**Background**

An integrator builds packing lines for food firms and needs a delta robot case packer. This is a guarded cell that picks filled bags off one conveyor and packs them into open cartons on another. Each site has its own bag, carton and floor, so the cell must adapt on site. The bags arrive at random angles and spacings.

**Goals**

- Pack 2 kg bags at 40 a minute. Payload is 3 kg. Bags measure up to 300 x 200 x 55 mm.
- Turn each bag to any angle and set it down within ±3 mm.
- Take cartons from 300 x 200 x 200 to 500 x 400 x 400 mm (length, width, height), up to 25 kg when full.
- Change carton size without tools.
- Run two shifts, 250 days a year, with wearing parts that can be replaced on site.

**Constraints**

- The bag line's belt is 860 mm above the floor and the carton line is 550 mm. They run parallel, 600 mm apart between centre lines. Both pass through the guarding while people work beside it.
- Where a line enters or leaves, protective devices must stand at the distance ISO 13855 asks.
- Space: 2 m wide, 4 m along the lines, 2.6 m clear height. Mass: at most 1,200 kg.
- Floors may be out of level by 20 mm across the cell.
- Supply: three-phase 380 V, and air at 5 to 7 bar.
- Dry hall, 10 to 30 °C, wiped down but not hosed.
- Volume: 40 cells a year. Aim for a build cost of €45,000 each, bought parts included.

---

**What 40 bags a minute really asks**

Forty a minute is 1.5 s a bag, but the robot also waits while cartons change. A stop that takes 0.83 s for its stroke must open and close, and the old and the new carton must each travel their own length. At 0.28 m/s that is 3.8 s for a 300 carton and 5.2 s for a 500 one. A 25 kg carton holds twelve bags, so I aim for 1.0 s a bag: 12 bags in 12 + 5.2 s is 42 a minute.

One way is about 1.1 m: up, across and down. At 3 g it takes √(4 x 1.1 / 29.4) = 0.39 s, so 3 g is my load case. About 5.2 kg moves: the bag, platform, gripper and half of the rods and shaft. That is 5.2 x 39.2 = 204 N. If one 400 mm arm took it all, it would need 82 N m, plus about 48 N m for its own inertia and the geared-up rotor. I choose a 1.5 kW servo with a 20:1 planetary gearbox, 90 N m rated and 270 N m peak. Its 3 arcmin of backlash is 0.35 mm at the elbow. What that makes of the ±3 mm at the bag is to be worked out; the cost aim rules out a zero-backlash reducer.

**Over the rim and down to the floor**

The tallest carton's rim is at 950. The cup's lip hangs 325 below the platform and the bag 55 below that; at 280, bags would drop 60 to a carton's floor. With the shoulders at 1965, the platform must rise to 565 below them on the axis, which leaves 70 over the rim. At 150 from the axis 30 are left, and at 550 the bag hangs 15 below the rim; the bags' path over the rim is to be worked out. At the edge of a 1100 mm working circle it must also reach 940 down. From shoulder to wrist these are spans of 582 and 1166. A 300 arm would only allow rods between 866 and 882, and would be nearly straight or folded at both limits. Arms of 400 and rods of 920 cover 520 to 1320.

The arms are bonded carbon tubes. Each pair of rods is pulled onto open Ø16 balls by two springs at each end, and replaceable acetal liners run dry on the balls. I estimate the cups stay seated to 385 N a rod. An arm at peak torque gives 270 / 0.4 = 675 N, or 338 N a rod, where arm and rods stand square, and more where they don't. I can't count on the joints to part cleanly or to hold if the tool is blocked, so the drives' torque trip must save the studs; its level has yet to be worked out.

For turning, a motor and gearbox on the platform would add 3 kg, as much as the payload. I leave them on the robot's base and drive through a telescopic shaft with two universal joints. A 3 kg bag has 0.033 kg m². Half a turn in 0.3 s needs 140 rad/s², or 4.5 N m, against 12 N m rated.

The 54 mm cup at 0.8 bar of vacuum holds 183 N in theory. A 3 kg bag at 3 g asks 118 N. Creased film leaks, so this margin needs testing. For such film handbooks ask twofold, so 3 kg bags may move at 2 g only up and down: 88 N. Across, the cup holds by friction; at 0.5 that allows them 1 g, 3 x (9.8 + 9.8 / 0.5) = 88 N, and 2 kg bags 1.8 g. A loaded 2 kg trip then takes up to 0.50 s, which with 0.39 s back leaves 0.11 s of the 1.0 s to grip and let go. Turning leans on friction too: the lip holds at most 0.5 x 183 x 0.027 = 2.5 N m, not the 4.5 of half a turn in 0.3 s. At twofold, half a turn must take 0.6 s with 3 kg and 0.5 s with 2 kg. Moving across meanwhile uses the same friction, so both at once take longer; how long must be worked out. The controller keeps to these limits for each bag's mass.

**A frame that holds the robot still**

The robot hangs from three pads under a welded roof of standard steel tube, 1700 x 1600 x 2345. The tie beam sags about 0.2 mm under 700 N. How far the frame sways at 3 g isn't worked out yet. Welding won't put three pads in one plane, so they are drilled afterwards through a template and shimmed. The robot's base is one routed 25.4 mm aluminium plate, which needs no pattern at 40 a year. The three drive housings are different. From solid, about three quarters of an 8 kg block would become chips, and 120 a year pay for a sand-casting pattern. The motor covers are vacuum formed for the same reason. Most of the frame, guards and lanes is sawn, or laser cut and bent; the arm joints, platform and drums are turned or milled.

**Two lanes and a cabinet in 2 m**

A 525 mm cabinet beside the frame would make the cell 2225 wide. It therefore goes under the bag belt and carries that conveyor in two cradles. Its doors open through the frame's left side.

Both belts run on crowned 76.2 mm drums with 0.37 kW worm gearmotors. A 25 kg carton drags with about 74 N, which is 2.8 N m at the drum against 35 N m, so one bought gearmotor serves both. Forty bags a minute at 350 spacing need 0.23 m/s, and at 50 Hz the belts give 0.28. Between carton changes the robot wants a bag every 1.0 s, though, and at that speed bags 350 apart would hold the cell to about 36 a minute. The bag belt's inverter therefore runs at 62.5 Hz, which gives 0.35 m/s and still 28 N m. The bag belt is driven at its infeed end, which keeps the motor away from the front but needs more belt tension.

Cartons run against a stop. A separating belt would have to make gaps in the queue. Instead, a clamp grips the second carton from the side at any length from 300 to 500. Each clamp gets 1.2 bar on a 25 bore, 59 N, so it stalls on the carton. The guides slide on rods under star knobs.

The outfeed has eleven chain-driven rollers at 114.3. A 76 pitch would keep three under every carton but needs about five more rollers. So a 300 carton sometimes rides on two. Its middle still lies between them, but if it tips or jams in tests, the pitch must change to 76.

Wherever a conveyor, stand, hood or cabinet bolts to a weldment, M8 screws pass 15 mm holes and have 3.5 mm of float. Shims fill the gaps beside the conveyors.

**Hands out, cartons through**

Four doors with magnetic safety switches close the sides. Light curtains guard the open ends, but their beams begin 670 above the floor at the lowest, and 965 over the bag infeed, so an arm can still reach in over and beside the lanes. At 2000 mm/s and 0.09 s to a standstill, ISO 13855 asks 180 mm, and the arms keep 183. That is thin, and it depends on braking at peak torque. So the controller caps the robot's speed at whatever value lets a measured stop, curtain and relay included, take 0.09 s at most, even if pace suffers. A held bag's corner comes nearer, to 790 - 480 - 180 = 130, so the controller must keep a loaded platform within 430 of the middle, not 480. Between the rear curtain and the fascia above it a hand could reach down through 85, so the fascia's lower edge folds out over the curtain.

**Cables, assembly and service**

Power and signal cables climb the rear left post in separate ducts and drop onto the base plate. Only the vacuum hose moves with the arms. It is tied to one arm and one rod, with slack for half a turn either way.

The frame is welded and set on its feet. The robot is built on the bench and hoisted in. Then come the carton conveyor, outfeed, cabinet, bag conveyor, camera hood and guides. The shaft, rods and gripper follow, then doors, curtains and wiring. A gauge pin sets each shoulder's zero. Liners change after unhooking springs, and a thinner shim takes up wear in the telescopic guide.

**Against the brief**

- 40 bags a minute: to be tested for large cartons, including motor heating, the speed cap and the time to grip and turn, with bags at most 350 apart. Wider random spacings miss it: can the buyer's line close them up? Missed for the smallest: three bags and a 3.8 s change give about 26 a minute. Will the buyer accept that?
- Payload 3 kg: peak torque suffices on paper, 82 + 48 = 130 N m against 270; the mean against the rated 90 must be worked out, and the cup's grip is to be tested.
- Any angle: ±180° in range; the grip in a turn is to be tested. Placing within ±3 mm: to be tested.
- Carton sizes: met for a 400 width, for which the open stop leaves 426. The closed stop catches a 200 width by only 24, which is to be tested. A 300 x 200 bag has no play in the smallest carton; the buyer must say which bags go there. With the platform at its lowest, 1020 below the shoulders, bags drop 1965 - 1020 - 325 - 55 - 550 = 15 mm to a carton's floor, which is to be tested too.
- Change without tools: met, by knobs.
- Two shifts: wearing parts are replaceable; life to be tested.
- Belt heights and spacing: met, 860, 550 and 600.
- Space: met, about 1.73 m over the hinges, 3.56 m with the take-up fully out, and 2.40 m over the cables. The tunnels' mouths, 0.79 - 0.18 + 0.85 = 1.46 m from the middle, lie within the 3.56 m.
- Mass: met as drawn, at an estimated 997 kg; the missing guards and tunnels must stay under 203.
- Floor: met; the small feet adjust by 32 and the large by 55.
- Supply: met at 380 V and 6 bar; the ejector's vacuum at 5 bar is to be tested.
- ISO 13855: missed under the beams, where an arm can reach in over and beside the lanes. Fixed guards must close the gaps beside the lanes. Both lanes need tunnels at both ends that keep an arm 850 mm from the robot, as ISO 13857 asks for gaps up to 120. The bag belt's take in the camera hood; the carton lane's have beams at their mouths, a floor under the rollers and the knobs outside. At the beams a held bag misses by 50 until the controller's limit changes; the arms have 3 mm in hand if the stopping time holds; to be tested.
- Hall: coated, stainless and plastic surfaces suit wiping; cabinet temperature to be tested.
- 40 a year: met; the castings, motor covers and tapered arm tubes need tools of their own, and most other parts at most a jig.
- €45,000: not costed. Stock tube, flat sheet, standard gearboxes and a single gearmotor type serve it.

**Arms still get under the beams**

The model that follows doesn't have the guards beside the lanes, the tunnels or their beams. Their shape round the hood, the rollers, the knobs and the cables has to be worked out. They hold up its release, and so do the controller's limit of 430, the measured stop and the buyer's answers on 26 a minute, the bags' spacing and the smallest carton.

design.py (build123d, millimetres) builds the pieces and their assembly, and ends with product, the parts list, where each made piece names the folder of its shop programs. Part 1 of 6:

FILE: design.py
"""Delta robot case packer: a four-axis delta robot in a guarded frame, over a product belt and a carton lane."""

import math
from collections import defaultdict, namedtuple
from contextlib import contextmanager
from itertools import pairwise

from build123d import *


X, Y, Z = Vector(1, 0, 0), Vector(0, 1, 0), Vector(0, 0, 1)
SIDES = (-1, 1)
CORNERS = [(sx, sy) for sy in SIDES for sx in SIDES]
UP = (Align.CENTER, Align.CENTER, Align.MIN)
PITCH = {3: 0.5, 4: 0.7, 5: 0.8, 6: 1, 8: 1.25, 10: 1.5, 12: 1.75, 16: 2, 20: 2.5}
TAP_DRILL = {3: 2.5, 4: 3.3, 5: 4.2, 6: 5, 8: 6.8, 10: 8.5, 12: 10.2, 16: 14, 20: 17.5}
CLEARANCE = {3: 3.4, 4: 4.5, 5: 5.5, 6: 6.6, 8: 9, 10: 11, 12: 13.5, 16: 17.5}
LEAD_IN, SINK_D = 0.5, 14  # SINK_D: the countersink for ISO 10642 M6
STANDOFF_D, CLINCH_D = 8.7, 6.4  # holes for self-clinching standoffs M6 and nuts M5
FLOAT_D, WIDE_WASHER = 15, (24, 8.4, 2)  # where a weldment is bolted on, its M8 screws have 3.5 of float each way, under washers ISO 7093
G_QUARTER, R_EIGHTH = (13.16, 1.337, 11.8), (9.73, 0.907, 8.8)  # pipe threads ISO 228 and ISO 7: diameter, pitch, tap drill; the taper of the R thread is left off
M25 = (25, 1.5, 23.5)  # cable glands, EN 60423

# ---------------------------------------------------------------- Frame
WIDTH, DEPTH, HEIGHT = 1700, 1600, 2345
TUBE = 101.6
FRAME_TUBE = dict(type="box", w=TUBE, h=TUBE, wall=4.76, r=7)
ROOF_TUBE = dict(type="box", w=TUBE, h=63.5, wall=4.76, r=7)
BRACE_TUBE = dict(type="box", w=63.5, h=63.5, wall=3, r=5)
HANGER_TUBE = dict(type="tube", d=63.5, wall=4.76)
LEG = 50.8
LEG_TUBE = dict(type="box", w=LEG, h=LEG, wall=3, r=4)
POST_X, POST_Y = (WIDTH - TUBE) / 2, (DEPTH - TUBE) / 2
CLEAR_X, CLEAR_Y = WIDTH / 2 - TUBE, DEPTH / 2 - TUBE
POST_FOOT, SILL, WAIST = 90, 120, 840
SILL_TOP, EAVES = SILL + TUBE, HEIGHT - TUBE
BEARER_Y = -410
BRACE_LEG = 200
BRACE_LENGTH = BRACE_LEG * math.sqrt(2) - BRACE_TUBE["w"]
ROOF_UNDERSIDE = HEIGHT - ROOF_TUBE["h"]
TIE_BEAM_X, ROOF_ANGLE, ROOF_SPREAD = 433, 24, 635  # the two roof beams open from the left rail to this y at the tie beam
ROOF_RUN = CLEAR_X + TIE_BEAM_X - TUBE / 2
ROOF_BEAM_LENGTH = ROOF_RUN / math.cos(math.radians(ROOF_ANGLE))
FOOT_PLATE_T, HANGER_PAD_T, TAB_T = 19.05, 15.88, 4.76
HANGER_PAD, HANGER_BOLT, HANGER_DOWEL_D = (150, 76), 55, 10
SHIM_T = 1.52  # nominal: each pad gets the shim that brings the three into one plane within 0.2
TAB, TAB_Z = 40, (300, 660)
TIE_Z, EARTH_X = 185, -250  # where stand and hood are screwed to the sills, and the frame's earth screw

# ---------------------------------------------------------------- Doors and panels
SKIN_T, SKIN_R = 1.52, 1.6
DOOR_GAP, DOOR_DEPTH = 1.7, 25  # the gap on each side of the hinge pin
DOOR_WIDTH, DOOR_BOTTOM, DOOR_TOP = 693, 844, 2239
HINGE_Y, HINGE_Z = CLEAR_Y - DOOR_GAP, (1093, 1910)
HINGE_SIZE, HINGE_T, HINGE_HOLE = 64, 8, (20, 18)
WINDOW, WINDOW_Y, WINDOW_Z = (410, 995), 355, 1502
DOOR_TUBE, DOOR_FRAME_Z = dict(type="box", w=22.225, h=31.75, wall=1.5, r=3), (872, 2235)  # a frame of tube is welded into each door, against twist
PANE_T, PANE_LAP, PANE_HOLE, PANE_R = 4, 30, 6.5, 6  # the holes leave the pane room to grow
PULL_Y, PULL_RIM, PULL_POCKET, PULL_STUD = 75, (46, 145, 2.5), (34, 110, 22), 65
LATCH, LATCH_Y, LATCH_HOLE, ACTUATOR_Z, ACTUATOR_STUD = (30, 70, 25), 50, 24, 857, 27
PANEL_GAP, PANEL_RECESS, PANEL_FLANGE = 3.4, 6, 20
PANEL_SIZE = (2 * (CLEAR_Y - PANEL_GAP), WAIST - TUBE - SILL_TOP - 2 * PANEL_GAP)
PANEL_Z, PANEL_SCREW_Y = (SILL_TOP + WAIST - TUBE) / 2, CLEAR_Y - 24
FASCIA_WIDTH, FASCIA_Z, FASCIA_SCREW = 1600, (1888, 2240), (779, 115)
FASCIA_SHELF = (1490, 100)  # its lower edge folds out between the posts, so that no hand reaches down behind the rear curtain
LAMP, LAMP_X, LAMP_HOLE = (36, 1200, 40), 772, 585
STATION, STATION_X, STATION_Z, STATION_HOLE = (40, 270, 12), 805, 1728, 120
STATION_STOP, STATION_START, STATION_RESET = 45, -10, -50  # its buttons, from its middle
DUCT, DUCT_X, DUCT_Z = (42, 38), (-777, -821), (760, 2195)
SADDLE_W, SADDLE_X, SADDLE_Z = 40, ((-620, -370, -120), (-620, -370, -120, 250, 600)), (2271, 2315)  # for power and for signals
# Light curtains close both open ends, 183 or more from the robot, which stands still 0.09 s after a beam is broken (ISO 13855: 2000 mm/s x 0.09 s = 180)
CURTAIN, CURTAIN_Y, CURTAIN_EAR = (15, 24), 790.5, 28  # section of sender and receiver; the plane of their beams; from there to their screws
CURTAINS = {"Front curtain": (670, 2235), "Rear curtain": (965, 1885), "Lane curtain": (670, 960)}  # the last one closes the infeed, between the hood and the right post

# ---------------------------------------------------------------- Delta robot
SHOULDER_Z, SHOULDER_R = 1965, 200
ARM_BEARINGS = (255, 135, 15)  # where the three arms point, seen from above
UPPER_ARM, FOREARM, BALL_SPAN, WRIST_R = 400, 920, 100, 60
ARM_CRANK = 4.5  # the elbow hangs this far below the line of the arm's tube, which so clears the inner spring up to the buffer
PLATFORM_AT = Vector(-355, -75, 1230)
SHOULDER_RANGE = (-45, 95)  # downward from the level
SHOULDER_RATIO, TURN_RATIO = 20, 10
BASE_RISE, BASE_T = 90, 25.4  # the base plate's underside over the shoulders
BASE_TOP = SHOULDER_Z + BASE_RISE + BASE_T
LOBE_ANGLE, LOBE_R, LOBE_HALF, HANGER_R = -36, 548, 42, 458
HANGER_LENGTH = ROOF_UNDERSIDE - BASE_TOP - SHIM_T - HANGER_PAD_T
HOIST_R = 350  # threads M12 for the eye bolts by which the robot is hoisted
NOTCH_X, NOTCH_HALF = 220, 50
BASE_EDGE = [(250, -NOTCH_HALF), (NOTCH_X, -NOTCH_HALF), (NOTCH_X, NOTCH_HALF), (272, NOTCH_HALF), (272, 225), (205, 335)]
BASE_CORNER_R, CABLE_WINDOW, CABLE_WINDOW_D = 12, (55, 275), 76

# Along a shoulder's axis, from the middle of its arm; size 110 flange gearbox and 130 flange servo
OUTPUT_Z, OUTPUT_D, OUTPUT_CIRCLE = 52, 80, 63  # ISO 9409-1-63-7-M6
GEARBOX_PILOT, GEARBOX_SEAT, GEARBOX_FLANGE, GEARBOX_CIRCLE = 110, 81, 145, 135
MOTOR_Z, MOTOR_SQUARE, MOTOR_PILOT, MOTOR_CIRCLE, MOTOR_SHAFT, MOTOR_FLANGE_T = 208, 130, 110, 145, 22, 14
BRAKE_Z, ENCODER_Z, MOTOR_END = 335, 395, 435
PLUG_Z, PLUG_D, PLUG_H = (250, 277, 301), (26, 16, 20), 16  # power, brake, encoder
HOUSING_Z, HOUSING_R, HOUSING_WALL, HOUSING_FOOT, HOUSING_DRAFT = (58, 160), 86, 8, 62, 1.5
HOUSING_FLOOR, HOUSING_SEAT_D, HOUSING_STOCK = 84, 147, 2.5
HOUSING_BOLTS = [(x, z) for x in (-48, 48) for z in (74, 140)]
HOUSING_DOWELS = [(-48, 107), (48, 107)]
COVER_Z, COVER_DEPTH, COVER_HEIGHT, COVER_BACK, COVER_WALL, COVER_DRAFT = (161, 400, 495), 150, 190, 68, 2.8, 3
COVER_RADII, COVER_END_R = ((44, 80), (26, 30)), 10  # upper and lower corner, at the mouth and at the far end
COVER_SEAM_Z, COVER_SEAM = 470, (10, 1)  # the crease round its end: width and depth
COVER_SCREWS, COVER_WASHER = [(-45, 190), (-45, 320), (20, 255)], (16, 5.3, 2)
BUFFER_D, BUFFER_H, BUFFER_STUD = 40, 30, 10
BUFFER_ANGLES = (SHOULDER_RANGE[0] - 0.5 - ARM_CRANK, SHOULDER_RANGE[1] + 1 - ARM_CRANK)  # of the tube, where the arm lands flat on its upper and its lower buffer
BUFFER_LEVER, BUFFER_Z, BUFFER_REACH = 62, 33, 170  # the lower one inside the shoulder's axis and along it; the upper one along the arm
HORN_W, HORN_T, HORN_ANGLE, HORN_FOOT, HORN_BOLT = 70, 9.53, 46.5, 160, (190, 20)  # the upper buffer's bracket
HOME_ANGLE, HOME_R, HOME_BEARING, HOME_PIN_D = 10, 74, 135, 6  # at this shoulder angle a gauge pin passes the hub's lug into the housing, and the encoder is zeroed

HUB_D, HUB_Z, HUB_FLOOR, HUB_WALL, HUB_NOSE, HUB_NOSE_HALF = 96, (-36, 56), 42, 6, 55, 38
LUG_FLANK, LUG_TIP, LUG_Z = BUFFER_H - BASE_RISE, -BUFFER_LEVER - BUFFER_D / 2, 10
LUG = [(0, -30), (-43, -12), (LUG_TIP, LUG_FLANK + 14), (LUG_TIP, LUG_FLANK), (-34, LUG_FLANK)]  # as it lies on the lower buffer; too long to pass under the base plate
ARM_ROOT_D, ARM_TIP_D, ARM_WALL, ARM_TIP, ARM_LAP, GLUE_GAP = 70, 40, 2.5, 365, 32, 0.2
ELBOW_NOSE_R, ELBOW_WINDOW_D, BAR_D = 15, 18, 16
ARM_PIN_D, ARM_PIN_AT = 4, 6  # a pin in each spigot takes a notch of the tube, and clocks the elbow to the shoulder's axis
BALL_D, BALL_NECK, BALL_FLAT, STUD_REACH, STUD_COLLAR, STUD_THREAD, STUD_RELIEF = 16, 7, 7, 22, 13, 12, 2.5
BAR_LENGTH = BALL_SPAN - 2 * STUD_REACH
SOCKET_R, SOCKET_NECK, SOCKET_SHOULDER, SOCKET_LAP, SOCKET_STEP, SOCKET_EYE = 14, 13, 65, 40, 15, 10
LINER_D, LINER_T, BALL_PLAY = 19, 6.5, 0.06  # pressing the liner in takes up this play; the springs keep the liner between ball and seat
ROD_D, ROD_WALL = 20, 1.5
ANCHOR_Z, ANCHOR_D, ANCHOR_LENGTH, SPRING_OFFSET = 50, 4, 40, 15  # so near the balls, the springs put 6.1 N m through a rod and bow it by 0.9
# A spring's lengths are taken between two anchors in its hooks; inside the hooks it measures 85 free and 103 fitted. It pulls with 61 N, and two at each end keep the cups seated to 385 N a rod.
SPRING = dict(wire=1.8, outer=11, active_coils=34, free_length=78, fitted_length=BALL_SPAN - ANCHOR_D)
PLATFORM_T, PLATFORM_HUB_D, PLATFORM_DROP, PLATFORM_WEB, PLATFORM_BORE = 16, 42, 57, 18, 31  # the hub hangs down and holds the lower joint, which leaves the shaft room to close
CAP_T, CAP_CIRCLE, CAP_EAR = 1.9, 54, 12
SPINDLE_BEARING = (17, 35, 10, 22.8)  # 6003: bore, outside, width, inner ring
SPINDLE_SHOULDER, SPINDLE_NUT, SPINDLE_NUT_H, STUB_D = 22, 15, 8.6, 12  # nut GUK 15 x 1
FLANGE_D, FLANGE_CIRCLE, FLANGE_PILOT, FLANGE_Z, FLANGE_T = 40, 31.5, 20, -PLATFORM_DROP - 13, 8  # ISO 9409-1-31.5-4-M5
HOLDER_T, HOLDER_SPIGOT, THUMB_SCREW_Z = 6, 42, 28
STEM_TUBE = dict(type="tube", d=22.225, wall=1.5)
STEM_BORE = STEM_TUBE["d"] - 2 * STEM_TUBE["wall"]
TOOL_LENGTH, CUP_D, CUP_H, NOZZLE_D, NOZZLE_H, NOZZLE_LAP, PORT_Z = 325, 54, 34, 34, 48, 20, 22
HOSE_D, FITTING_Z, FITTING_REACH, PORT_ANGLE = 8, 12, 22, 105  # at this angle the port lies under the hose in the middle of the tool's range
ARM_TIE, ROD_TIE, ROD_TIE_Z = (72, 46), ROD_D / 2 + 4.5, (150, FOREARM / 2, FOREARM - 190)  # along the tube, and out to the hose
STEM_LENGTH = TOOL_LENGTH + FLANGE_Z - HOLDER_T - CUP_H - NOZZLE_H

TURN_SQUARE, TURN_PILOT, TURN_CIRCLE, TURN_SHAFT, TURN_GEAR_H, TURN_MOTOR_H = 60, 40, 52, 14, 78, 100
TURN_MOTOR_PILOT, TURN_MOTOR_CIRCLE, TURN_PLUG_Z = 50, 70, 164
TURN_AXIS_Z, TURN_SETBACK, TURN_BEARING = 67, 22, LOBE_ANGLE + 240  # the motor lies level, toward the rear hanger
TURN_RISE, TURN_PLATE_T, PILLAR_R, SHAFT_WINDOW_D = 70, 9.53, 75, 110  # the drive stands on three pillars over a window in the base plate
PILLAR_TUBE = dict(type="tube", d=19.05, wall=4.76)
YOKE_D, YOKE_LENGTH, YOKE_THROAT, YOKE_PIN_Z, YOKE_PIN_D, CROSS_D = 28, 30, 16, 23, 4, 5  # DIN 808, short pattern
UPPER_JOINT_RISE, LOWER_JOINT_RISE = 145, 10  # over the shoulders, over the wrists
HEX_BAR, HEX_PLAY = dict(type="hex", af=17.462), 0.1  # drawn bar, within 0.06; the play is that of the bores as they are broached
HEX_END, PISTON_H = 615, 12  # from the upper joint; the shaft works from 663 to 1216 long, and goes solid only when all three upper buffers are squeezed by 8
SHAFT_D, SHAFT_BORE, SHAFT_Z, PLUG_CUP_D, PLUG_LAP = 28, 25, (34, 600), 32, 18  # from the lower joint
GUIDE_LAP, GUIDE_FLANGE, GUIDE_CIRCLE, COLLAR_D, COLLAR_LAP = 25, 6, 35, 42, 16
GUIDE_TAPER, GUIDE_SLIT = 1 / 10, 4  # the slit guide closes on the bar as it is drawn into the collar: its shim is chosen for 0.05 of play, and a thinner one takes up wear

BOARD, BOARD_HOLE, BOARD_T, BOARD_RISE = (110, 70), (50, 30), 1.6, 8
BOARD_ENTRY = (30, 14)  # where the leads enter its terminals: from the middle, and over the base plate
BOX, BOX_WALL, BOX_AT, BOX_EAR = (126, 126, 52), 2.5, (160, -15), 72  # 25 of room before the terminals; BOX_AT: along a lobe and across it
EJECTOR, EJECTOR_R, BASE_EARTH_R = (90, 34, 42), 150, 215

# ---------------------------------------------------------------- Conveyors
DRUM_D, BELT_T = 76.2, 2
DRUM_TUBE = dict(type="tube", d=DRUM_D, wall=4.76)
CROWN, CROWN_LENGTH = 0.5, 90  # each end of a drum tapers by this on the radius, which keeps the belt in the middle
DRUM_BORE, DRUM_PRESS = 69, 0.08  # the bored seat of a journal
RAIL_W, RAIL_SETBACK, DRUM_GAP, BELT_MARGIN = 30, 55, 5, 5
Belt = namedtuple("Belt", "name x top width tail head")  # tail, head: y of the idle and of the driven drum
PRODUCT = Belt("Product", -360, 860, 320, -875, 1400)
CARTON = Belt("Carton", 240, 550, 450, 1400, -660)
BED_T, BED_FLANGE = 1.9, 58
BED_SCREWS = {PRODUCT: (-330, 260, 900), CARTON: (-330, 430, 1020)}
DRUM_BEARING = (20, 42, 12, 27)  # 6004: bore, outside, width, inner ring
END_PLATE_T, END_PLATE_X, END_PLATE_SLOTS, END_PLATE_EYE = 19.05, (-40, 174), (92, 137), 36
TAKE_UP = (-2, 26)  # how far a drum goes in and out from where the belt is just taut: 1.1% of the longer belt
DRUM_FLOAT = 0.6  # behind each outer ring, for the tolerances of the drum and the bent bed
NIP_BAR, NIP_X, NIP_HOLE = dict(type="rect", w=31.75, h=31.75), 33, 11  # keeps fingers from between belt and drum
NIP_COVER_W, NIP_COVER_X, NIP_COVER_PLAY = RAIL_W + DRUM_GAP, 95, 0.2  # its cover goes out with the drum, and still laps the rail by 14 at the end of the take-up
JOURNAL_D, JOURNAL_FLANGE, JOURNAL_LAP, JOURNAL_END_D = 25, 3, 24, 18
JOURNAL_SEAT = DRUM_GAP + RAIL_W
GEARMOTOR_Z, GEARMOTOR_T, GEARMOTOR_HOLE = JOURNAL_SEAT + END_PLATE_T, 68, 28
JOURNAL_END, KEY, KEY_Z = GEARMOTOR_Z + GEARMOTOR_T - 2, (6, 6, 40), 86  # DIN 6885 A 6 x 6 x 40
JACK_BAR, JACK_X, JACK_OFFSET, JACK_SCREW = dict(type="rect", w=25.4, h=END_PLATE_T), 200, 16, 70
CRADLE_T, CRADLE_Y = 4.76, (-540, 620)
PHOTOCELL_Y, PHOTOCELL_Z, PHOTOCELL_T = -420, 75, 4.76
CARTON_EYES = (-150, 500)
SENSOR_BOX, SENSOR_BOX_Y, SENSOR_BOX_HOLE, SENSOR_BOX_EAR = (80, 32, 26), 610, 50, 6

LANE_HALF = CARTON.width / 2 + BELT_MARGIN + JOURNAL_SEAT  # to the outer faces of rails and channels
LANE_Z = CARTON.top - BELT_T - DRUM_D / 2
HEAD_PLATE, HEAD_PLATE_T, HEAD_HOLE, HEAD_RISE = (130, 110), 6.35, 46, 20
LANE_SHIM_T = 3.04  # nominal: each head plate and each side of a cradle gets the shim, up to twice this, that fills the gap which welding has left
LEG_X = LANE_HALF + LANE_SHIM_T + HEAD_PLATE_T + LEG / 2
LANE_POST_Y = (BEARER_Y, POST_Y)
ROLLER_D, ROLLER_AXLE, ROLLER_PITCH, ROLLER_COUNT, ROLLER_FACE = 50, 12, 114.3, 11, (-255, 225)
ROLLER_Z = CARTON.top - ROLLER_D / 2
ROLLER_Y = [CARTON.head - ROLLER_PITCH * (k + 1) for k in range(ROLLER_COUNT)]
OUTFEED_Y = (ROLLER_Y[0] + ROLLER_Y[-1]) / 2
CHANNEL_T, CHANNEL_Z, CHANNEL_FOOT = 3.04, (420, 564), 25
LEFT_FLANGE, CASE_FLANGE, CASE_TOP = 18, 33, 576  # the left channel's top stays outside the cartons' way; the right one is the chain's case
CHANNEL_LENGTH = ROLLER_Y[0] - ROLLER_Y[-1] + 140
CASE_Y, CASE_END_T, CASE_END_X = (-CHANNEL_LENGTH / 2 - 100, CHANNEL_LENGTH / 2), 4.76, (-31, 22)  # the case runs on round the idler, and is closed there
OUTFEED_STOP = (-375, 470)  # emergency stop on the left channel
STAND_Y = (-(DEPTH + LEG) / 2, 2 * OUTFEED_Y + (DEPTH + LEG) / 2)
STAND_FOOT, STAND_SCREW_Z, STAND_BARS, LEG_PLATE_T = 60, 450, (125, 325), 12.7
CHAIN_X, CHAIN_W, CHAIN_H, TOOTH_W, TOOTH_H = 244, 16, 12, 7.2, 9  # ISO 606 08B-1
ROLLER_SEAT_R, ROLLER_TEETH, DRUM_TEETH, SPROCKET_CIRCLE, SPROCKET_T = 22.5, 14, 22, 44, 22
DRUM_SEAT_R = ROLLER_Z + ROLLER_SEAT_R - LANE_Z
CHAIN_PITCH, CHAIN_LINKS, IDLER_TRAVEL = 12.7, 234, (-20, 2)  # the idler takes up three links
IDLER_Y = CARTON.head - CHAIN_PITCH * (CHAIN_LINKS - DRUM_TEETH) / 2
CHAIN_TOP = ROLLER_Z + ROLLER_SEAT_R + CHAIN_H
CHAIN_GUIDE_BAR, CHAIN_GUIDE_X, CHAIN_GUIDE_SCREWS = dict(type="rect", w=12.7, h=25.4), -21, (-575, -75, 425)  # holds the chain down on the rollers' sprockets
# The chain guard comes from below and the sprocket guard from above; they overlap, and close round each hub and round the drum
CHAIN_GUARD_X, CHAIN_GUARD_EDGE, CHAIN_GUARD_TAIL, CHAIN_GUARD_SCREWS = -34, -4, 96, (-560, 0, 560)
GUARD_X, GUARD_FOOT, GUARD_SCREWS = CHAIN_GUARD_X - 2, 495, (-700, -325, 175, 615)
HUB_GAP, CASE_GAP = 2, 3  # round what turns, and to the conveyor's end plate and rail
GUIDE_Z, GUIDE_ROD_D = 640, 12.7
GUIDE_STRIP, GUIDE_WALL, GUIDE_CARRIER = (38, 19), 6, dict(type="rect", w=19.05, h=9.525)  # the strip slides on its carrier, and grows freely from one screw
GUIDE_PIN, FLARE_T, FLARE_FLAT, FLARE_HOLE = 70, 6.35, 30, 14  # that screw, from the upstream end; the lead-in there
FLARE = (75, 15)  # length and angle of each lead-in
GUIDE_CAP_T, GUIDE_CAP_LAP = 4, 12  # a cap closes the other end of each strip
CLAMP_BAR, CLAMP_Z = dict(type="rect", w=25.4, h=25.4), (-15, 155)  # from its screw
OUTFEED_RODS = [k * ROLLER_PITCH for k in (-4.5, -0.5, 4.35)]
Guide = namedtuple("Guide", "name span rods")  # y of the strip's ends, and of the rods; the lane guide ends before the outfeed's lead-in, so both can be set to one width
OUTFEED_GUIDE = Guide("Outfeed", (-1986, -837), [OUTFEED_Y + y for y in OUTFEED_RODS])
LANE_GUIDE = Guide("Lane", (-725, 1238), (CARTON.head + END_PLATE_SLOTS[1], 250, 1130))
INFEED_GUIDE = Guide("Infeed", (780, 1178), (930, 1130))
GUIDE_LEFT, GUIDE_RIGHT, GUIDE_NARROW = 5, 445, 300  # x of the guides' faces as they are set
ROD_LENGTHS = {"Short": 120, "Long": 340}  # the long ones set the lane for cartons 200 to 400 wide; the open stops leave 426
FENCE_T, FENCE_Y, FENCE_Z = 3.04, (-330, 670), (490, 552, 610)
CYLINDER_Y, CYLINDER_Z, CYLINDER_HOLE, STROKE = (-260, 30, 340), 585, 25, 250  # stop, side clamp, and the hold-back clamp, which lies beside the second carton at any length from 300 to 500
CYLINDER, CYLINDER_X, CYLINDER_FIXINGS = (93, 42, STROKE + 38), 460, (17, (-85, -225))  # body; its front face; its threads, from that face
BRACKET, BRACKET_T = (100, 200, 84), 6.35
PAD_BAR, PAD_LENGTH, CLAMP_PAD_LENGTH, PAD_HOLE, PAD_Z = dict(type="rect", w=38.1, h=12.7), 91, 250, 30, 16
CLAMP_PRESSURE, CYLINDER_BORE = 1.2, 25  # each clamp has a regulator of its own, and stalls on its carton with 59 N; the belt drags on a full queue with 11 N
CLAMP_TRAVEL = math.floor(CYLINDER_X - PAD_Z - PAD_BAR["h"] - GUIDE_NARROW)  # to the side of the carton that the lane is set for

# ---------------------------------------------------------------- Camera hood
HOOD_BAR = 38.1
HOOD_TUBE = dict(type="box", w=HOOD_BAR, h=HOOD_BAR, wall=4.76, r=6)
HOOD_X, HOOD_SIZE, HOOD_Z = -380, (620, 480), (990, 1685)
HOOD_Y = (DEPTH + HOOD_SIZE[1]) / 2
HOOD_CLEAR = [s - 2 * HOOD_BAR for s in HOOD_SIZE]
HOOD_SCREW, LID_SCREW, LID_T = (200, 140), 240, 3.04
CAMERA_HOLE, LIGHT_Y, LIGHT_HOLE = 12, 130, 150
SCREEN, SCREEN_Z, SCREEN_HOLE, STOP_Z = (300, 230, 70), 1470, (120, 90), 1230
ISOLATOR_Z = 1100  # the mains isolator stands on the hood's outer post, beside the screen

# ---------------------------------------------------------------- Cabinet
CABINET_X, CABINET_Y, CABINET_TOP = (-675, -150), (-740, 795), 765
CABINET_T, CABINET_END_T, CABINET_LIP, CABINET_FOLD = 2.28, 4.76, 50, 25
CABINET_SIZE = (CABINET_X[1] - CABINET_X[0], CABINET_Y[1] - CABINET_Y[0] - 2 * CABINET_END_T, CABINET_TOP - SILL_TOP)
CABINET_AT = Vector(sum(CABINET_X) / 2, sum(CABINET_Y) / 2, (SILL_TOP + CABINET_TOP) / 2)
CABINET_BOLTS = [(x, y) for y in (-716, 770) for x in (-600, -260)]
# Two doors open through the frame's left side, each hung on a stile and shut by two quarter-turn latches behind the mullion between them
CABINET_HINGE, CABINET_DOOR_H, STILE_H, STILE_HOLE, MULLION_W = (622, 180), 476, 488, (45, 234), 60  # the pins, from the cabinet's middle
CABINET_DOOR_W, STILE_W = CABINET_HINGE[0] - MULLION_W / 2 - 2 * DOOR_GAP, (CABINET_Y[1] - CABINET_Y[0]) / 2 - CABINET_HINGE[0] - DOOR_GAP
STILE_Y = (CABINET_Y[1] - CABINET_Y[0] - STILE_W) / 2
STILE_FIXINGS = [(s * STILE_Y + y, z) for s in SIDES for y, z in [(j * STILE_HOLE[0], k * STILE_HOLE[1]) for j, k in CORNERS]]
MULLION_FIXINGS = [(0, s * STILE_HOLE[1]) for s in SIDES]
CAM_AT, CAM_STUD, CAM_CRANK, CAM_REACH, CAM_RISE = (560, 150), 15, 22, 46, 10  # CAM_AT: from the door's pins and from its middle
LEDGE_GAP, LEDGE_LAP = 3, 25  # a ledge closes the gap between the cabinet's top and the left waist rail
GEAR_PLATE, GEAR_PLATE_T, GEAR_RISE, GEAR_FIXINGS = (1400, 440), 6.35, 12, (670, 200)
GEAR_ROW, HAT_ROW, HAT_LENGTH, HAT_SCREWS, EAR, EARTH_AT = -90, 140, 900, (-430, 0, 430), 12, (520, -150)
Unit = namedtuple("Unit", "width height depth places")  # places: along the gear plate, from the rear to the front
WALL_UNITS = {"Line filter": Unit(60, 180, 80, [-600]), "Shoulder drive": Unit(70, 170, 180, [-490, -390, -290]), "Rotation drive": Unit(45, 170, 150, [-200]),
              "Braking resistor": Unit(60, 200, 30, [-100]), "Inverter": Unit(70, 140, 130, [20, 120]), "Vision computer": Unit(60, 170, 150, [400])}
RAIL_UNITS = {"Breaker": Unit(54, 85, 70, [-385]), "Contactor": Unit(45, 80, 85, [-320, -265]), "Power supply": Unit(80, 120, 125, [-170]), "Branch breaker": Unit(54, 85, 70, [-15, 410]),
              "Safety relay": Unit(45, 100, 115, [-85]), "Controller": Unit(150, 100, 85, [110]), "Terminal block": Unit(130, 55, 48, [300])}
GROMMET_D, GROMMET_BORE, ENTRY_GRIP = 64, 52, 0.8
ISOLATOR = Unit(80, 110, 80, [])
Entry = namedtuple("Entry", "side pitch d")  # a square of holes for cables
ENTRIES = {"Power entry": Entry(2, 13, 10), "Signal entry": Entry(3, 10, 7), "Field entry": Entry(4, 11, 8)}
REAR_PORTS, FRONT_PORT = [(-170, 180), (-90, 180), (20, 180)], (130, 130)  # power, signals, field wiring; x and z from the middle
MAINS_PORT, CABINET_EARTH_AT, FAN_AT, FAN_HOLE = (-200, 30), (90, -190), (-90, -120), 52.5
REGULATOR_AT, DUMP_VALVE_AT, VALVES_AT, RELEASE_AT = (-20, 0), (-92, -20), (-175, -20), (215, 190)


# ================================================================ Holes, sections and frames
Bore = namedtuple("Bore", "at along d depth blind tap tap_depth pitch ream sink", defaults=(False, 0, 0, 0, False, 0))


def drilled(at, along, d, depth, **more):
    return Bore(Vector(at), Vector(along), d, depth, **more)


def tapped(at, along, size, depth, blind=False):
    """A metric or pipe thread; a blind one is drilled three pitches deeper."""
    d, pitch, core = size if isinstance(size, tuple) else (size, PITCH[size], TAP_DRILL[size])
    return Bore(Vector(at), Vector(along), core, depth + 3 * pitch * blind, blind, d, depth, pitch)


def seat(at, along, d, depth):
    """A fitted bore with its lead-in."""
    return drilled(at, along, d, depth, sink=d + 2 * LEAD_IN)


def polar(r, angle, z=0):
    return Vector(r * math.cos(math.radians(angle)), r * math.sin(math.radians(angle)), z)


def circle_of(d, count, z=0, start=0):
    return [polar(d / 2, start + 360 * k / count, z) for k in range(count)]


def facing(at, way, x=None):
    """The place at a point whose z points along way."""
    return Plane(at, x_dir=x, z_dir=way).location


def point(frame, *at):
    return (frame * Pos(*at)).position


def way_in(frame, way):
    return point(frame, way) - frame.position


def carried(frame, holes):
    """Holes that are given in frame, as seen from outside it."""
    return [h._replace(at=point(frame, h.at), along=way_in(frame, h.along)) for h in holes]


def drill(holes):
    """Cuts a list of holes into the open part; threads are plain, at the major diameter."""
    tools = []
    for hole in holes:
        r, start = hole.d / 2, Plane(hole.at, z_dir=hole.along)
        rim = [(hole.tap / 2, 0), (hole.tap / 2, hole.tap_depth)] if hole.tap else [(r, 0)]
        if hole.sink:
            rim = [(hole.sink / 2, 0), (r, hole.sink / 2 - r)]
        if hole.tap and hole.blind:
            rim += [(r, hole.tap_depth)]
        if hole.blind or not hole.tap:
            rim += [(r, hole.depth)]
        tip = hole.depth + hole.blind * r / math.tan(math.radians(59))
        section = Face(Wire.make_polygon([(a, 0, b) for a, b in [(0, 0), *rim, (0, tip)]]))
        tools.append(start * Solid.revolve(section, 360, Axis.Z))
    if tools:
        add(tools, mode=Mode.SUBTRACT)


def rod(d, z0, z1, at=(0, 0), mode=Mode.ADD):
    """A round along z in the open part."""
    with Locations((*at, z0)):
        Cylinder(d / 2, z1 - z0, align=UP, mode=mode)


def block(x, y, z, r=0, mode=Mode.ADD):
    """A box between three pairs of bounds in the open part, its upright edges rounded to r."""
    w, h = x[1] - x[0], y[1] - y[0]
    with BuildSketch(Plane((sum(x) / 2, sum(y) / 2, z[0]))) as plan:
        RectangleRounded(w, h, r) if r else Rectangle(w, h)
    extrude(plan.sketch, z[1] - z[0], mode=mode)


def across(size):
    return (-size / 2, size / 2)


def half_section(profile):
    """A turned outline through (r, z); a point (r, z, R) is reached by an arc, which bulges to the right of its way if R is negative."""
    with BuildSketch(Plane.XZ) as section:
        with BuildLine():
            for a, b in zip(profile, [*profile[1:], profile[0][:2]]):
                if len(b) > 2:
                    RadiusArc(a[:2], b[:2], b[2])
                elif a[:2] != b:
                    Line(a[:2], b)
        make_face()
    return section.sketch


def turned(profile, holes=()):
    with BuildPart() as piece:
        revolve(half_section(profile), Axis.Z)
        drill(holes)
    return piece.part


def bent_section(plane, corners, t, r):
    """The section of bent sheet: corners run along one face, and the metal lies to their left."""
    points = [Vector(p) for p in corners]
    ways = [(b - a).normalized() for a, b in zip(points, points[1:])]
    lefts = [Z.cross(w) for w in ways]
    inner = [p + (a + b) * (t / (1 + a.dot(b))) for p, a, b in zip(points, [lefts[0], *lefts], [*lefts, lefts[-1]])]
    with BuildSketch(plane) as section:
        with BuildLine():
            Polyline(*points, *inner[::-1], close=True)
        make_face()
        for p, q, a, b in zip(points[1:], inner[1:], ways, ways[1:]):
            outside, inside = (p, q) if a.cross(b).Z > 0 else (q, p)
            fillet(section.vertices().sort_by_distance(inside)[0], r)
            fillet(section.vertices().sort_by_distance(outside)[0], r + t)
    return section.sketch


def stock_section(plane, section):
    with BuildSketch(plane) as sketch:
        kind, wall = section["type"], section.get("wall")
        if kind in ("round", "tube"):
            Circle(section["d"] / 2)
        elif kind == "hex":
            RegularPolygon(section["af"] / 2, 6, major_radius=False)
        elif kind == "polygon":
            Polygon(*section["outline"], align=None)
            for void in section["holes"]:
                Polygon(*void, align=None, mode=Mode.SUBTRACT)
        elif "r" in section:
            RectangleRounded(section["w"], section["h"], section["r"])
        else:
            Rectangle(section["w"], section["h"])
        if kind == "tube":
            Circle(section["d"] / 2 - wall, mode=Mode.SUBTRACT)
        if kind == "box":
            RectangleRounded(section["w"] - 2 * wall, section["h"] - 2 * wall, section["r"] - wall, mode=Mode.SUBTRACT)
    return sketch.sketch


Length = namedtuple("Length", "section axis span holes mitres", defaults=((), (0, 0)))


def sawn(cut):
    """A length of stock, with its mitres and holes."""
    plane = {"X": Plane.YZ, "Y": Plane.ZX, "Z": Plane.XY}[cut.axis]
    spare = TUBE * any(cut.mitres)
    with BuildPart() as piece:
        extrude(stock_section(plane.offset(cut.span[0] - spare), cut.section), cut.span[1] - cut.span[0] + 2 * spare, dir=plane.z_dir)
        if spare:
            for at, mitre, keep in zip(cut.span, cut.mitres, (Keep.TOP, Keep.BOTTOM)):
                split(bisect_by=Plane(plane.z_dir * at, z_dir=plane.z_dir - plane.x_dir * math.tan(math.radians(mitre))), keep=keep)
        drill(cut.holes)
    return piece.part


def flat(size, t, holes=(), r=2):
    """A rectangle of plate about the origin, from z = 0 up."""
    with BuildPart() as piece:
        with BuildSketch():
            RectangleRounded(*size, r)
        extrude(amount=t)
        drill(holes)
    return piece.part


def through(places, d, t):
    return [drilled((x, y, t), -Z, d, t) for x, y in places]


def four(x, y):
    return [(sx * x, sy * y) for sx, sy in CORNERS]


# ================================================================ Frame
WALL = FRAME_TUBE["wall"]
HALF = TUBE / 2


def hinge_holes(sx, sy):
    y = sy * (HINGE_Y + HINGE_HOLE[0] - POST_Y)
    return [tapped((sx * HALF, y, z + s * HINGE_HOLE[1]), -sx * X, 5, WALL) for z in HINGE_Z for s in SIDES]


def fascia_holes(sx):
    return [tapped((sx * (FASCIA_SCREW[0] - POST_X), -HALF, sum(FASCIA_Z) / 2 + s * FASCIA_SCREW[1]), Y, 5, WALL) for s in SIDES]


def curtain_ears(name):
    """The heights of its screws, from its middle."""
    low, high = CURTAINS[name]
    return [s * round(0.3 * (high - low)) for s in SIDES]


def curtain_holes(face, y, wall, *names):
    """In a post's face at x = face."""
    return [tapped((face, y, sum(CURTAINS[name]) / 2 + z), X * -math.copysign(1, face), 5, wall) for name in names for z in curtain_ears(name)]


CURTAIN_SCREW_Y = CURTAIN_Y - CURTAIN_EAR - POST_Y
STATION_HOLES = [tapped((STATION_X - POST_X, -HALF, STATION_Z + s * STATION_HOLE), Y, 5, WALL) for s in SIDES]
STATION_LEAD_Z = (STATION_Z - 80, SILL_TOP + 60)  # the station's leads run down inside the post
STATION_LEAD = [drilled((STATION_X - POST_X, -HALF, STATION_LEAD_Z[0]), Y, 12, WALL), drilled((-HALF, 0, STATION_LEAD_Z[1]), X, 20, WALL),
                drilled((STATION_X - POST_X, -HALF, STATION_Z + STATION_STOP), Y, 18, WALL)]
LAMP_HOLES = [tapped((LAMP_X - POST_X, s * LAMP_HOLE, -HALF), Z, 5, WALL) for s in SIDES]
LATCH_X = WIDTH / 2 - DOOR_DEPTH - LATCH[0] / 2
LATCH_HOLES = [tapped((LATCH_X - POST_X, sy * LATCH_Y + s * LATCH_HOLE, HALF), -Z, 5, WALL) for sy in SIDES for s in SIDES]
RIVET_NUT, RIVET_NUT_THREAD = (11, 17), tapped((0, 0, -7), -Z, 8, 10)
FRAME_EARTH = tapped((EARTH_X, HALF, 0), -Y, 5, WALL)
STAND_TIES = [drilled((CARTON.x + s * LEG_X, -HALF, TIE_Z - SILL - HALF), Y, RIVET_NUT[0], WALL) for s in SIDES]
HOOD_TIES = [drilled((HOOD_X + s * (HOOD_SIZE[0] - HOOD_BAR) / 2, HALF, TIE_Z - SILL - HALF), -Y, RIVET_NUT[0], WALL) for s in SIDES]


def cabinet_seats(sy):
    return [drilled((x, y - sy * POST_Y, HALF), -Z, RIVET_NUT[0], WALL) for x, y in CABINET_BOLTS if y * sy > 0]


FRONT_LEFT_POST = Length(FRAME_TUBE, "Z", (POST_FOOT, EAVES), hinge_holes(-1, -1) + curtain_holes(HALF, -CURTAIN_SCREW_Y, WALL, "Front curtain"))
FRONT_RIGHT_POST = Length(FRAME_TUBE, "Z", (POST_FOOT, EAVES), hinge_holes(1, -1) + STATION_HOLES + STATION_LEAD + curtain_holes(-HALF, -CURTAIN_SCREW_Y, WALL, "Front curtain"))
REAR_LEFT_POST = Length(FRAME_TUBE, "Z", (POST_FOOT, EAVES), hinge_holes(-1, 1) + fascia_holes(-1) + curtain_holes(HALF, CURTAIN_SCREW_Y, WALL, "Rear curtain"))
REAR_RIGHT_POST = Length(FRAME_TUBE, "Z", (POST_FOOT, EAVES), hinge_holes(1, 1) + fascia_holes(1) + curtain_holes(-HALF, CURTAIN_SCREW_Y, WALL, "Rear curtain", "Lane curtain"))
END_TOP_RAIL = Length(FRAME_TUBE, "X", (-POST_X, POST_X), (), (-45, 45))
SIDE_TOP_RAIL = Length(FRAME_TUBE, "X", (-POST_Y, POST_Y), [h._replace(at=Vector(h.at.Y, h.at.X, h.at.Z)) for h in LAMP_HOLES], (-45, 45))
FRONT_SILL = Length(FRAME_TUBE, "X", (-CLEAR_X, CLEAR_X), cabinet_seats(-1) + STAND_TIES)
REAR_SILL = Length(FRAME_TUBE, "X", (-CLEAR_X, CLEAR_X), cabinet_seats(1) + HOOD_TIES + [FRAME_EARTH])
SIDE_SILL = Length(FRAME_TUBE, "Y", (-CLEAR_Y, CLEAR_Y))
WAIST_RAIL = Length(FRAME_TUBE, "Y", (-CLEAR_Y, CLEAR_Y), LATCH_HOLES)
BEARER = Length(ROOF_TUBE, "X", (-CLEAR_X, CLEAR_X))
KNEE_BRACE = Length(BRACE_TUBE, "X", across(BRACE_LENGTH), (), (-45, 45))
TIE_BEAM = Length(ROOF_TUBE, "X", (-CLEAR_Y, CLEAR_Y))
ROOF_BEAM = Length(ROOF_TUBE, "X", across(ROOF_BEAM_LENGTH), (), (ROOF_ANGLE, ROOF_ANGLE))
HANGER = Length(HANGER_TUBE, "Z", (0, HANGER_LENGTH))
LANE_POST = Length(LEG_TUBE, "Z", (SILL_TOP, LANE_Z + HEAD_RISE - 8))
FOOT_PLATE_HOLES = [tapped((0, 0, FOOT_PLATE_T), -Z, 20, FOOT_PLATE_T)]
HANGER_PAD_HOLES = [tapped((s * HANGER_BOLT, 0, 0), Z, 16, HANGER_PAD_T) for s in SIDES]
HANGER_DOWEL = drilled((0, 0, 0), Z, HANGER_DOWEL_D, HANGER_PAD_T, ream=True)
TAB_HOLES = [tapped((CLEAR_Y - TAB / 2 - PANEL_SCREW_Y, 0, TAB_T), -Z, 5, TAB_T)]


def make_front_left_post():
    return sawn(FRONT_LEFT_POST)


def make_front_right_post():
    return sawn(FRONT_RIGHT_POST)


def make_rear_left_post():
    return sawn(REAR_LEFT_POST)


def make_rear_right_post():
    return sawn(REAR_RIGHT_POST)


def make_end_top_rail():
    return sawn(END_TOP_RAIL)


def make_side_top_rail():
    return sawn(SIDE_TOP_RAIL)


def make_front_sill():
    return sawn(FRONT_SILL)


def make_rear_sill():
    return sawn(REAR_SILL)


def make_side_sill():
    return sawn(SIDE_SILL)


def make_waist_rail():
    return sawn(WAIST_RAIL)


def make_bearer():
    return sawn(BEARER)


def make_knee_brace():
    return sawn(KNEE_BRACE)


def make_tie_beam():
    return sawn(TIE_BEAM)


def make_roof_beam():
    return sawn(ROOF_BEAM)


def make_hanger():
    return sawn(HANGER)


def make_lane_post():
    return sawn(LANE_POST)


def make_foot_plate():
    return flat((TUBE, TUBE), FOOT_PLATE_T, FOOT_PLATE_HOLES, FRAME_TUBE["r"])


def make_hanger_pad():
    """The three pads are drilled on the welded frame, through one template of the base plate."""
    return flat(HANGER_PAD, HANGER_PAD_T, [*HANGER_PAD_HOLES, HANGER_DOWEL], 15)


def make_hanger_shim():
    return flat(HANGER_PAD, SHIM_T, through([(k * HANGER_BOLT, 0) for k in (-1, 0, 1)], CLEARANCE[16], SHIM_T), 15)


def make_panel_tab():
    return flat((TAB, TAB), TAB_T, TAB_HOLES)


def make_head_plate():
    return flat(HEAD_PLATE, HEAD_PLATE_T, through([(s * HEAD_HOLE, HEAD_PLATE[1] / 2 - HEAD_RISE) for s in SIDES], FLOAT_D, HEAD_PLATE_T), 8)


def make_lane_shim():
    """It drops over the two loose screws."""
    with BuildPart() as shim:
        with BuildSketch():
            RectangleRounded(HEAD_PLATE[0], 2 * HEAD_RISE, 3)
            with Locations(*[(s * HEAD_HOLE, -HEAD_RISE) for s in SIDES]):
                SlotCenterToCenter(2 * HEAD_RISE, CLEARANCE[8], rotation=90, mode=Mode.SUBTRACT)
        extrude(amount=LANE_SHIM_T)
    return shim.part


def duct(length):
    w, d = DUCT
    with BuildPart() as channel:
        extrude(bent_section(Plane.XY, [(w / 2, 0), (w / 2, d), (-w / 2, d), (-w / 2, 0)], SKIN_T, SKIN_R), length, dir=Z)
    return channel.part


def make_cable_duct():
    return duct(DUCT_Z[1] - DUCT_Z[0])


def make_cable_saddle():
    return duct(SADDLE_W)


FOOT_STEMS = {20: (100, 38, 130), 12: (60, 24, 80)}  # by thread: the pad's diameter, and the heights between which the stem is threaded


def make_levelling_foot(size):
    pad, neck, top = FOOT_STEMS[size]
    return turned([(0, 0), (pad / 2, 0), (pad / 2, 0.2 * neck), (0.9 * size, 0.6 * neck), (0.7 * size, 0.6 * neck), (0.7 * size, neck), (size / 2, neck), (size / 2, top), (0, top)])


def make_tube_cap():
    inside = LEG - 2 * LEG_TUBE["wall"]
    with BuildPart() as cap:
        block(across(LEG), across(LEG), (0, 4), LEG_TUBE["r"])
        block(across(inside), across(inside), (-12, 0), 1)
        block(across(inside - 5), across(inside - 5), (-12, 0), mode=Mode.SUBTRACT)
    return cap.part


# ================================================================ Doors and panels
# A door is drawn about its hinge pins: x outward, the leaf toward -y, z from the floor.
DOOR_FACE = -HINGE_T
DOOR_INSIDE = DOOR_FACE - SKIN_T
PANE_STUDS = [(sx * (WINDOW[0] + PANE_LAP) / 2, k * WINDOW[1] / 2) for sx in SIDES for k in (-1, 0, 1)] + four(WINDOW[0] / 5, (WINDOW[1] + PANE_LAP) / 2)
PANE_HOLES = through(PANE_STUDS, PANE_HOLE, PANE_T)
DOOR_HINGE_HOLES = [(-HINGE_HOLE[0], z + s * HINGE_HOLE[1]) for z in HINGE_Z for s in SIDES]
DOOR_PULL_HOLES = [(PULL_Y - HINGE_Y, WINDOW_Z + s * PULL_STUD) for s in SIDES]
DOOR_ACTUATOR_HOLES = [(LATCH_Y - HINGE_Y + s * ACTUATOR_STUD, ACTUATOR_Z) for s in SIDES]
DOOR_STUD_HOLES = [(WINDOW_Y - HINGE_Y + y, WINDOW_Z + z) for y, z in PANE_STUDS]


def make_right_door():
    back, near, far, bend = DOOR_FACE - DOOR_DEPTH, -DOOR_GAP, -DOOR_GAP - DOOR_WIDTH, SKIN_T + SKIN_R
    with BuildPart() as door:
        stiles = bent_section(Plane.XY.offset(DOOR_BOTTOM + bend), [(back, far), (DOOR_FACE, far), (DOOR_FACE, near), (back, near)], SKIN_T, SKIN_R)
        extrude(stiles, DOOR_TOP - DOOR_BOTTOM - 2 * bend, dir=Z)
        rails = bent_section(Plane.XZ.offset(-near + bend), [(back, DOOR_BOTTOM), (DOOR_FACE, DOOR_BOTTOM), (DOOR_FACE, DOOR_TOP), (back, DOOR_TOP)], SKIN_T, SKIN_R)
        extrude(rails, DOOR_WIDTH - 2 * bend, dir=-Y)
        with BuildSketch(Plane.YZ.offset(DOOR_FACE)):
            with Locations((WINDOW_Y - HINGE_Y, WINDOW_Z)):
                RectangleRounded(*WINDOW, 6)
            with Locations((PULL_Y - HINGE_Y, WINDOW_Z)):
                RectangleRounded(PULL_POCKET[0] + 1, PULL_POCKET[1] + 1, 4)
            with Locations(*DOOR_HINGE_HOLES):
                Circle(CLEARANCE[6] / 2)  # wide for M5: the door is set in its opening here
            with Locations(*DOOR_PULL_HOLES):
                Circle(CLEARANCE[4] / 2)
            with Locations(*DOOR_STUD_HOLES, *DOOR_ACTUATOR_HOLES):
                Circle(2)
        extrude(amount=-SKIN_T, mode=Mode.SUBTRACT)
    return door.part


def make_left_door():
    with BuildPart() as door:
        add(make_right_door())
        mirror(about=Plane.XZ, mode=Mode.REPLACE)
    return door.part


DOOR_STILE_Y = (-HINGE_HOLE[0], HINGE_HOLE[0] - 2 * DOOR_GAP - DOOR_WIDTH)
DOOR_STILE = Length(DOOR_TUBE, "Z", DOOR_FRAME_Z)

HINGE_STILE = DOOR_STILE._replace(holes=[drilled((s * DOOR_TUBE["w"] / 2, 0, z), -s * X, d, DOOR_TUBE["wall"]) for _, z in DOOR_HINGE_HOLES for s, d in ((1, CLEARANCE[6]), (-1, 11))])  # the heads pass the inner wall
DOOR_RAIL = Length(DOOR_TUBE, "Z", across(DOOR_STILE_Y[0] - DOOR_STILE_Y[1] - DOOR_TUBE["h"]))


def make_hinge_stile():
    return sawn(HINGE_STILE)


def make_door_stile():
    return sawn(DOOR_STILE)


def make_door_rail():
    return sawn(DOOR_RAIL)


def make_pane():
    return flat([s + 2 * PANE_LAP for s in WINDOW], PANE_T, PANE_HOLES, PANE_R)


PULL_STUDS = [(0, s * PULL_STUD) for s in SIDES]


def make_door_pull():
    (w, h, t), (pocket_w, pocket_h, depth) = PULL_RIM, PULL_POCKET
    with BuildPart() as pull:
        block(across(w), across(h), (0, t), 5)
        block(across(pocket_w), across(pocket_h), (-depth, 0), 4)
        block(across(pocket_w - 4), across(pocket_h - 4), (2 - depth, 0), 2, Mode.SUBTRACT)
        block(across(pocket_w - 12), across(pocket_h - 4), (0, t), 2, Mode.SUBTRACT)  # the fingers hook behind the rim
        for at in PULL_STUDS:
            rod(4, -8, 0, at)
    return pull.part


LEAF_THREADS = [tapped((-HINGE_T, -HINGE_HOLE[0], s * HINGE_HOLE[1]), X, 5, HINGE_T) for s in SIDES]


def make_hinge_post_leaf():
    half, knuckle = HINGE_SIZE / 2, HINGE_SIZE / 5
    with BuildPart() as leaf:
        block((-HINGE_T, 0), (HINGE_T, half), (-half, half))
        for z in ((-half, -knuckle), (knuckle, half)):
            rod(2 * HINGE_T - 1, *z)
            block((-HINGE_T, 0), (0, HINGE_T), z)
        rod(6, -half, half)
        drill([drilled((0, HINGE_HOLE[0], s * HINGE_HOLE[1]), -X, d, depth) for s in SIDES for d, depth in ((CLEARANCE[5], HINGE_T), (9.5, 5.2))])
    return leaf.part


def make_hinge_door_leaf():
    half, knuckle = HINGE_SIZE / 2, HINGE_SIZE / 5 - 0.1
    with BuildPart() as leaf:
        block((-HINGE_T, 0), (-half, -HINGE_T), (-half, half))
        rod(2 * HINGE_T - 1, -knuckle, knuckle)
        block((-HINGE_T, 0), (-HINGE_T, 0), (-knuckle, knuckle))
        rod(6.1, -half, half, mode=Mode.SUBTRACT)
        drill(LEAF_THREADS)
    return leaf.part


def make_door_switch():
    with BuildPart() as switch:
        block(across(LATCH[0]), across(LATCH[1]), (0, LATCH[2]), 3)
        drill(through([(0, s * LATCH_HOLE) for s in SIDES], CLEARANCE[5], LATCH[2]))
    return switch.part


def make_switch_actuator():
    with BuildPart() as actuator:
        block(across(2 * ACTUATOR_STUD + 14), across(18), (0, PANE_T), 3)
        block(across(36), across(18), (0, DOOR_DEPTH - SKIN_T), 3)
        drill(through([(s * ACTUATOR_STUD, 0) for s in SIDES], CLEARANCE[4], PANE_T))
    return actuator.part


def flanged_panel(size, flange, holes):
    """Sheet about the origin, its face at z = 0 and its upper and lower edges folded toward +z."""
    w, h = size
    with BuildPart() as panel:
        extrude(bent_section(Plane.YZ, [(-h / 2, flange), (-h / 2, 0), (h / 2, 0), (h / 2, flange)], SKIN_T, SKIN_R), w / 2, both=True)
        drill(through(holes, CLEARANCE[6], SKIN_T))  # wide for M5, to take up the frame's weld tolerance
    return panel.part


def make_lower_panel():
    return flanged_panel(PANEL_SIZE, PANEL_FLANGE, four(PANEL_SCREW_Y, TAB_Z[1] - PANEL_Z))


def make_fascia():
    """Its upper edge is folded inward, and its lower one outward over the rear curtain."""
    half, (shelf, depth) = (FASCIA_Z[1] - FASCIA_Z[0]) / 2, FASCIA_SHELF
    with BuildPart() as fascia:
        extrude(bent_section(Plane.YZ, [(-half, -depth), (-half, 0), (half, 0), (half, PANEL_FLANGE)], SKIN_T, SKIN_R), FASCIA_WIDTH / 2, both=True)
        for x in ((-FASCIA_WIDTH, -shelf / 2), (shelf / 2, FASCIA_WIDTH)):  # clear of the posts
            block(x, (-half - 5, 3 - half), (-depth - 5, 5), mode=Mode.SUBTRACT)
        drill(through(four(*FASCIA_SCREW), CLEARANCE[6], SKIN_T))
    return fascia.part


def make_lamp():
    w, length, h = LAMP
    with BuildPart() as lamp:
        block(across(w), across(length), (0, 3))
        with BuildSketch(Plane.XZ):
            with Locations((0, h / 2)):
                RectangleRounded(w, h - 2, 12)
        extrude(amount=LAMP_HOLE - 20, both=True)
        drill(through([(0, s * LAMP_HOLE) for s in SIDES], CLEARANCE[5], 3))
    return lamp.part


def make_light_curtain(name):
    """Sender or receiver, about its middle: y along it, z along the beams, its two ears toward +x."""
    (w, d), (low, high) = CURTAIN, CURTAINS[name]
    with BuildPart() as stick:
        block(across(w), across(high - low), (0, d))
        block(across(w - 6), across(high - low - 6), (d - 0.5, d), mode=Mode.SUBTRACT)  # window
        for y in curtain_ears(name):
            block((0, CURTAIN_EAR + 8), (y - 10, y + 10), (0, 3), 3)
        drill(through([(CURTAIN_EAR, y) for y in curtain_ears(name)], CLEARANCE[5], 3))
    return stick.part


def make_button_station():
    w, h, t = STATION
    with BuildPart() as station:
        block(across(w), across(h), (0, t), 6)
        rod(16, -30, 0, (0, STATION_STOP))  # the emergency stop's contacts stand inside the post
        drill(through([(0, s * STATION_HOLE) for s in SIDES], CLEARANCE[5], t))
    return station.part


def make_station_stop():
    return turned([(0, 0), (9, 0), (9, 10), (15, 10), (15, 15), (10, 20, -5), (0, 20)])


def make_button():
    return turned([(0, 0), (10, 0), (10, 4), (8, 4), (8, 7), (0, 7)])


# ================================================================ Robot base
# Seen from above in the frame of the first arm; each shoulder has the same holes, turned by 120 degrees.
def each_arm(holes):
    return [h._replace(at=h.at.rotate(Axis.Z, a), along=h.along.rotate(Axis.Z, a)) for a in (0, 120, 240) for h in holes]


def on_lobe(lobe, r, v=0, z=0):
    return Vector(r, v, z).rotate(Axis.Z, LOBE_ANGLE + 120 * lobe)


BASE_SHOULDER_HOLES = [
    drilled((*CABLE_WINDOW, BASE_T), -Z, CABLE_WINDOW_D, BASE_T),
    *[drilled((SHOULDER_R + x, y, BASE_T), -Z, CLEARANCE[10], BASE_T) for x, y in HOUSING_BOLTS],
    *[drilled((SHOULDER_R + x, y, BASE_T), -Z, CLEARANCE[5], BASE_T) for x, y in COVER_SCREWS],
    *[drilled(on_lobe(0, HANGER_R + s * HANGER_BOLT, 0, BASE_T), -Z, CLEARANCE[16], BASE_T) for s in SIDES]]
BASE_DOWEL_HOLES = [drilled((SHOULDER_R + x, y, BASE_T), -Z, 8, BASE_T, ream=True) for x, y in HOUSING_DOWELS]
BASE_HANGER_DOWEL = drilled(on_lobe(0, HANGER_R, 0, BASE_T), -Z, HANGER_DOWEL_D, BASE_T, ream=True)
HOIST_THREAD, PILLAR_THREAD = tapped(on_lobe(0, HOIST_R, 0, BASE_T), -Z, 12, BASE_T), tapped((PILLAR_R, 0, BASE_T), -Z, 8, BASE_T)
BUFFER_THREAD = tapped((SHOULDER_R - BUFFER_LEVER, BUFFER_Z, 0), Z, 8, 14, True)
HORN_THREADS = [tapped((HORN_BOLT[0], s * HORN_BOLT[1], BASE_T), -Z, 8, BASE_T) for s in SIDES]
BOARD_HOLES = [tapped(on_lobe(1, BOX_AT[0] + r, BOX_AT[1] + v, BASE_T), -Z, 3, 9, True) for v, r in four(*BOARD_HOLE)]
BOX_HOLES = [tapped(on_lobe(1, BOX_AT[0], BOX_AT[1] + s * BOX_EAR, BASE_T), -Z, 5, 11, True) for s in SIDES]
EJECTOR_HOLES = [tapped(on_lobe(0, EJECTOR_R, s * (EJECTOR[0] / 2 - 8), BASE_T), -Z, 5, 11, True) for s in SIDES]
BASE_EARTH = tapped(on_lobe(2, BASE_EARTH_R, 0, BASE_T), -Z, 5, 11, True)
BASE_ROUTED_HOLES = [*each_arm(BASE_SHOULDER_HOLES), drilled((0, 0, BASE_T), -Z, SHAFT_WINDOW_D, BASE_T)]
BASE_JIG_HOLES = each_arm([*BASE_DOWEL_HOLES, BASE_HANGER_DOWEL, HOIST_THREAD, PILLAR_THREAD, BUFFER_THREAD, *HORN_THREADS]) + BOARD_HOLES + BOX_HOLES + EJECTOR_HOLES + [BASE_EARTH]


def make_base_plate():
    sector = [on_lobe(0, LOBE_R, -LOBE_HALF), on_lobe(0, LOBE_R, LOBE_HALF), *map(Vector, BASE_EDGE)]
    with BuildPart() as plate:
        with BuildSketch() as plan:
            Polygon(*[p.rotate(Axis.Z, a) for a in (0, 120, 240) for p in sector], align=None)
            fillet(plan.vertices(), BASE_CORNER_R)
        extrude(amount=BASE_T)
        drill(BASE_ROUTED_HOLES + BASE_JIG_HOLES)
    return plate.part


# A shoulder's pieces are drawn about its axis: x outward, y down, z toward the motor.
HOUSING_FOOT_HOLES = [tapped((x, -BASE_RISE, z), Y, 10, 18, True) for x, z in HOUSING_BOLTS] + [drilled((x, -BASE_RISE, z), Y, 8, 14, blind=True, ream=True) for x, z in HOUSING_DOWELS]
HOUSING_FACE_HOLES = [drilled(p, Z, CLEARANCE[5], HOUSING_FLOOR - HOUSING_Z[0]) for p in circle_of(GEARBOX_CIRCLE, 8, HOUSING_Z[0], 22.5)]
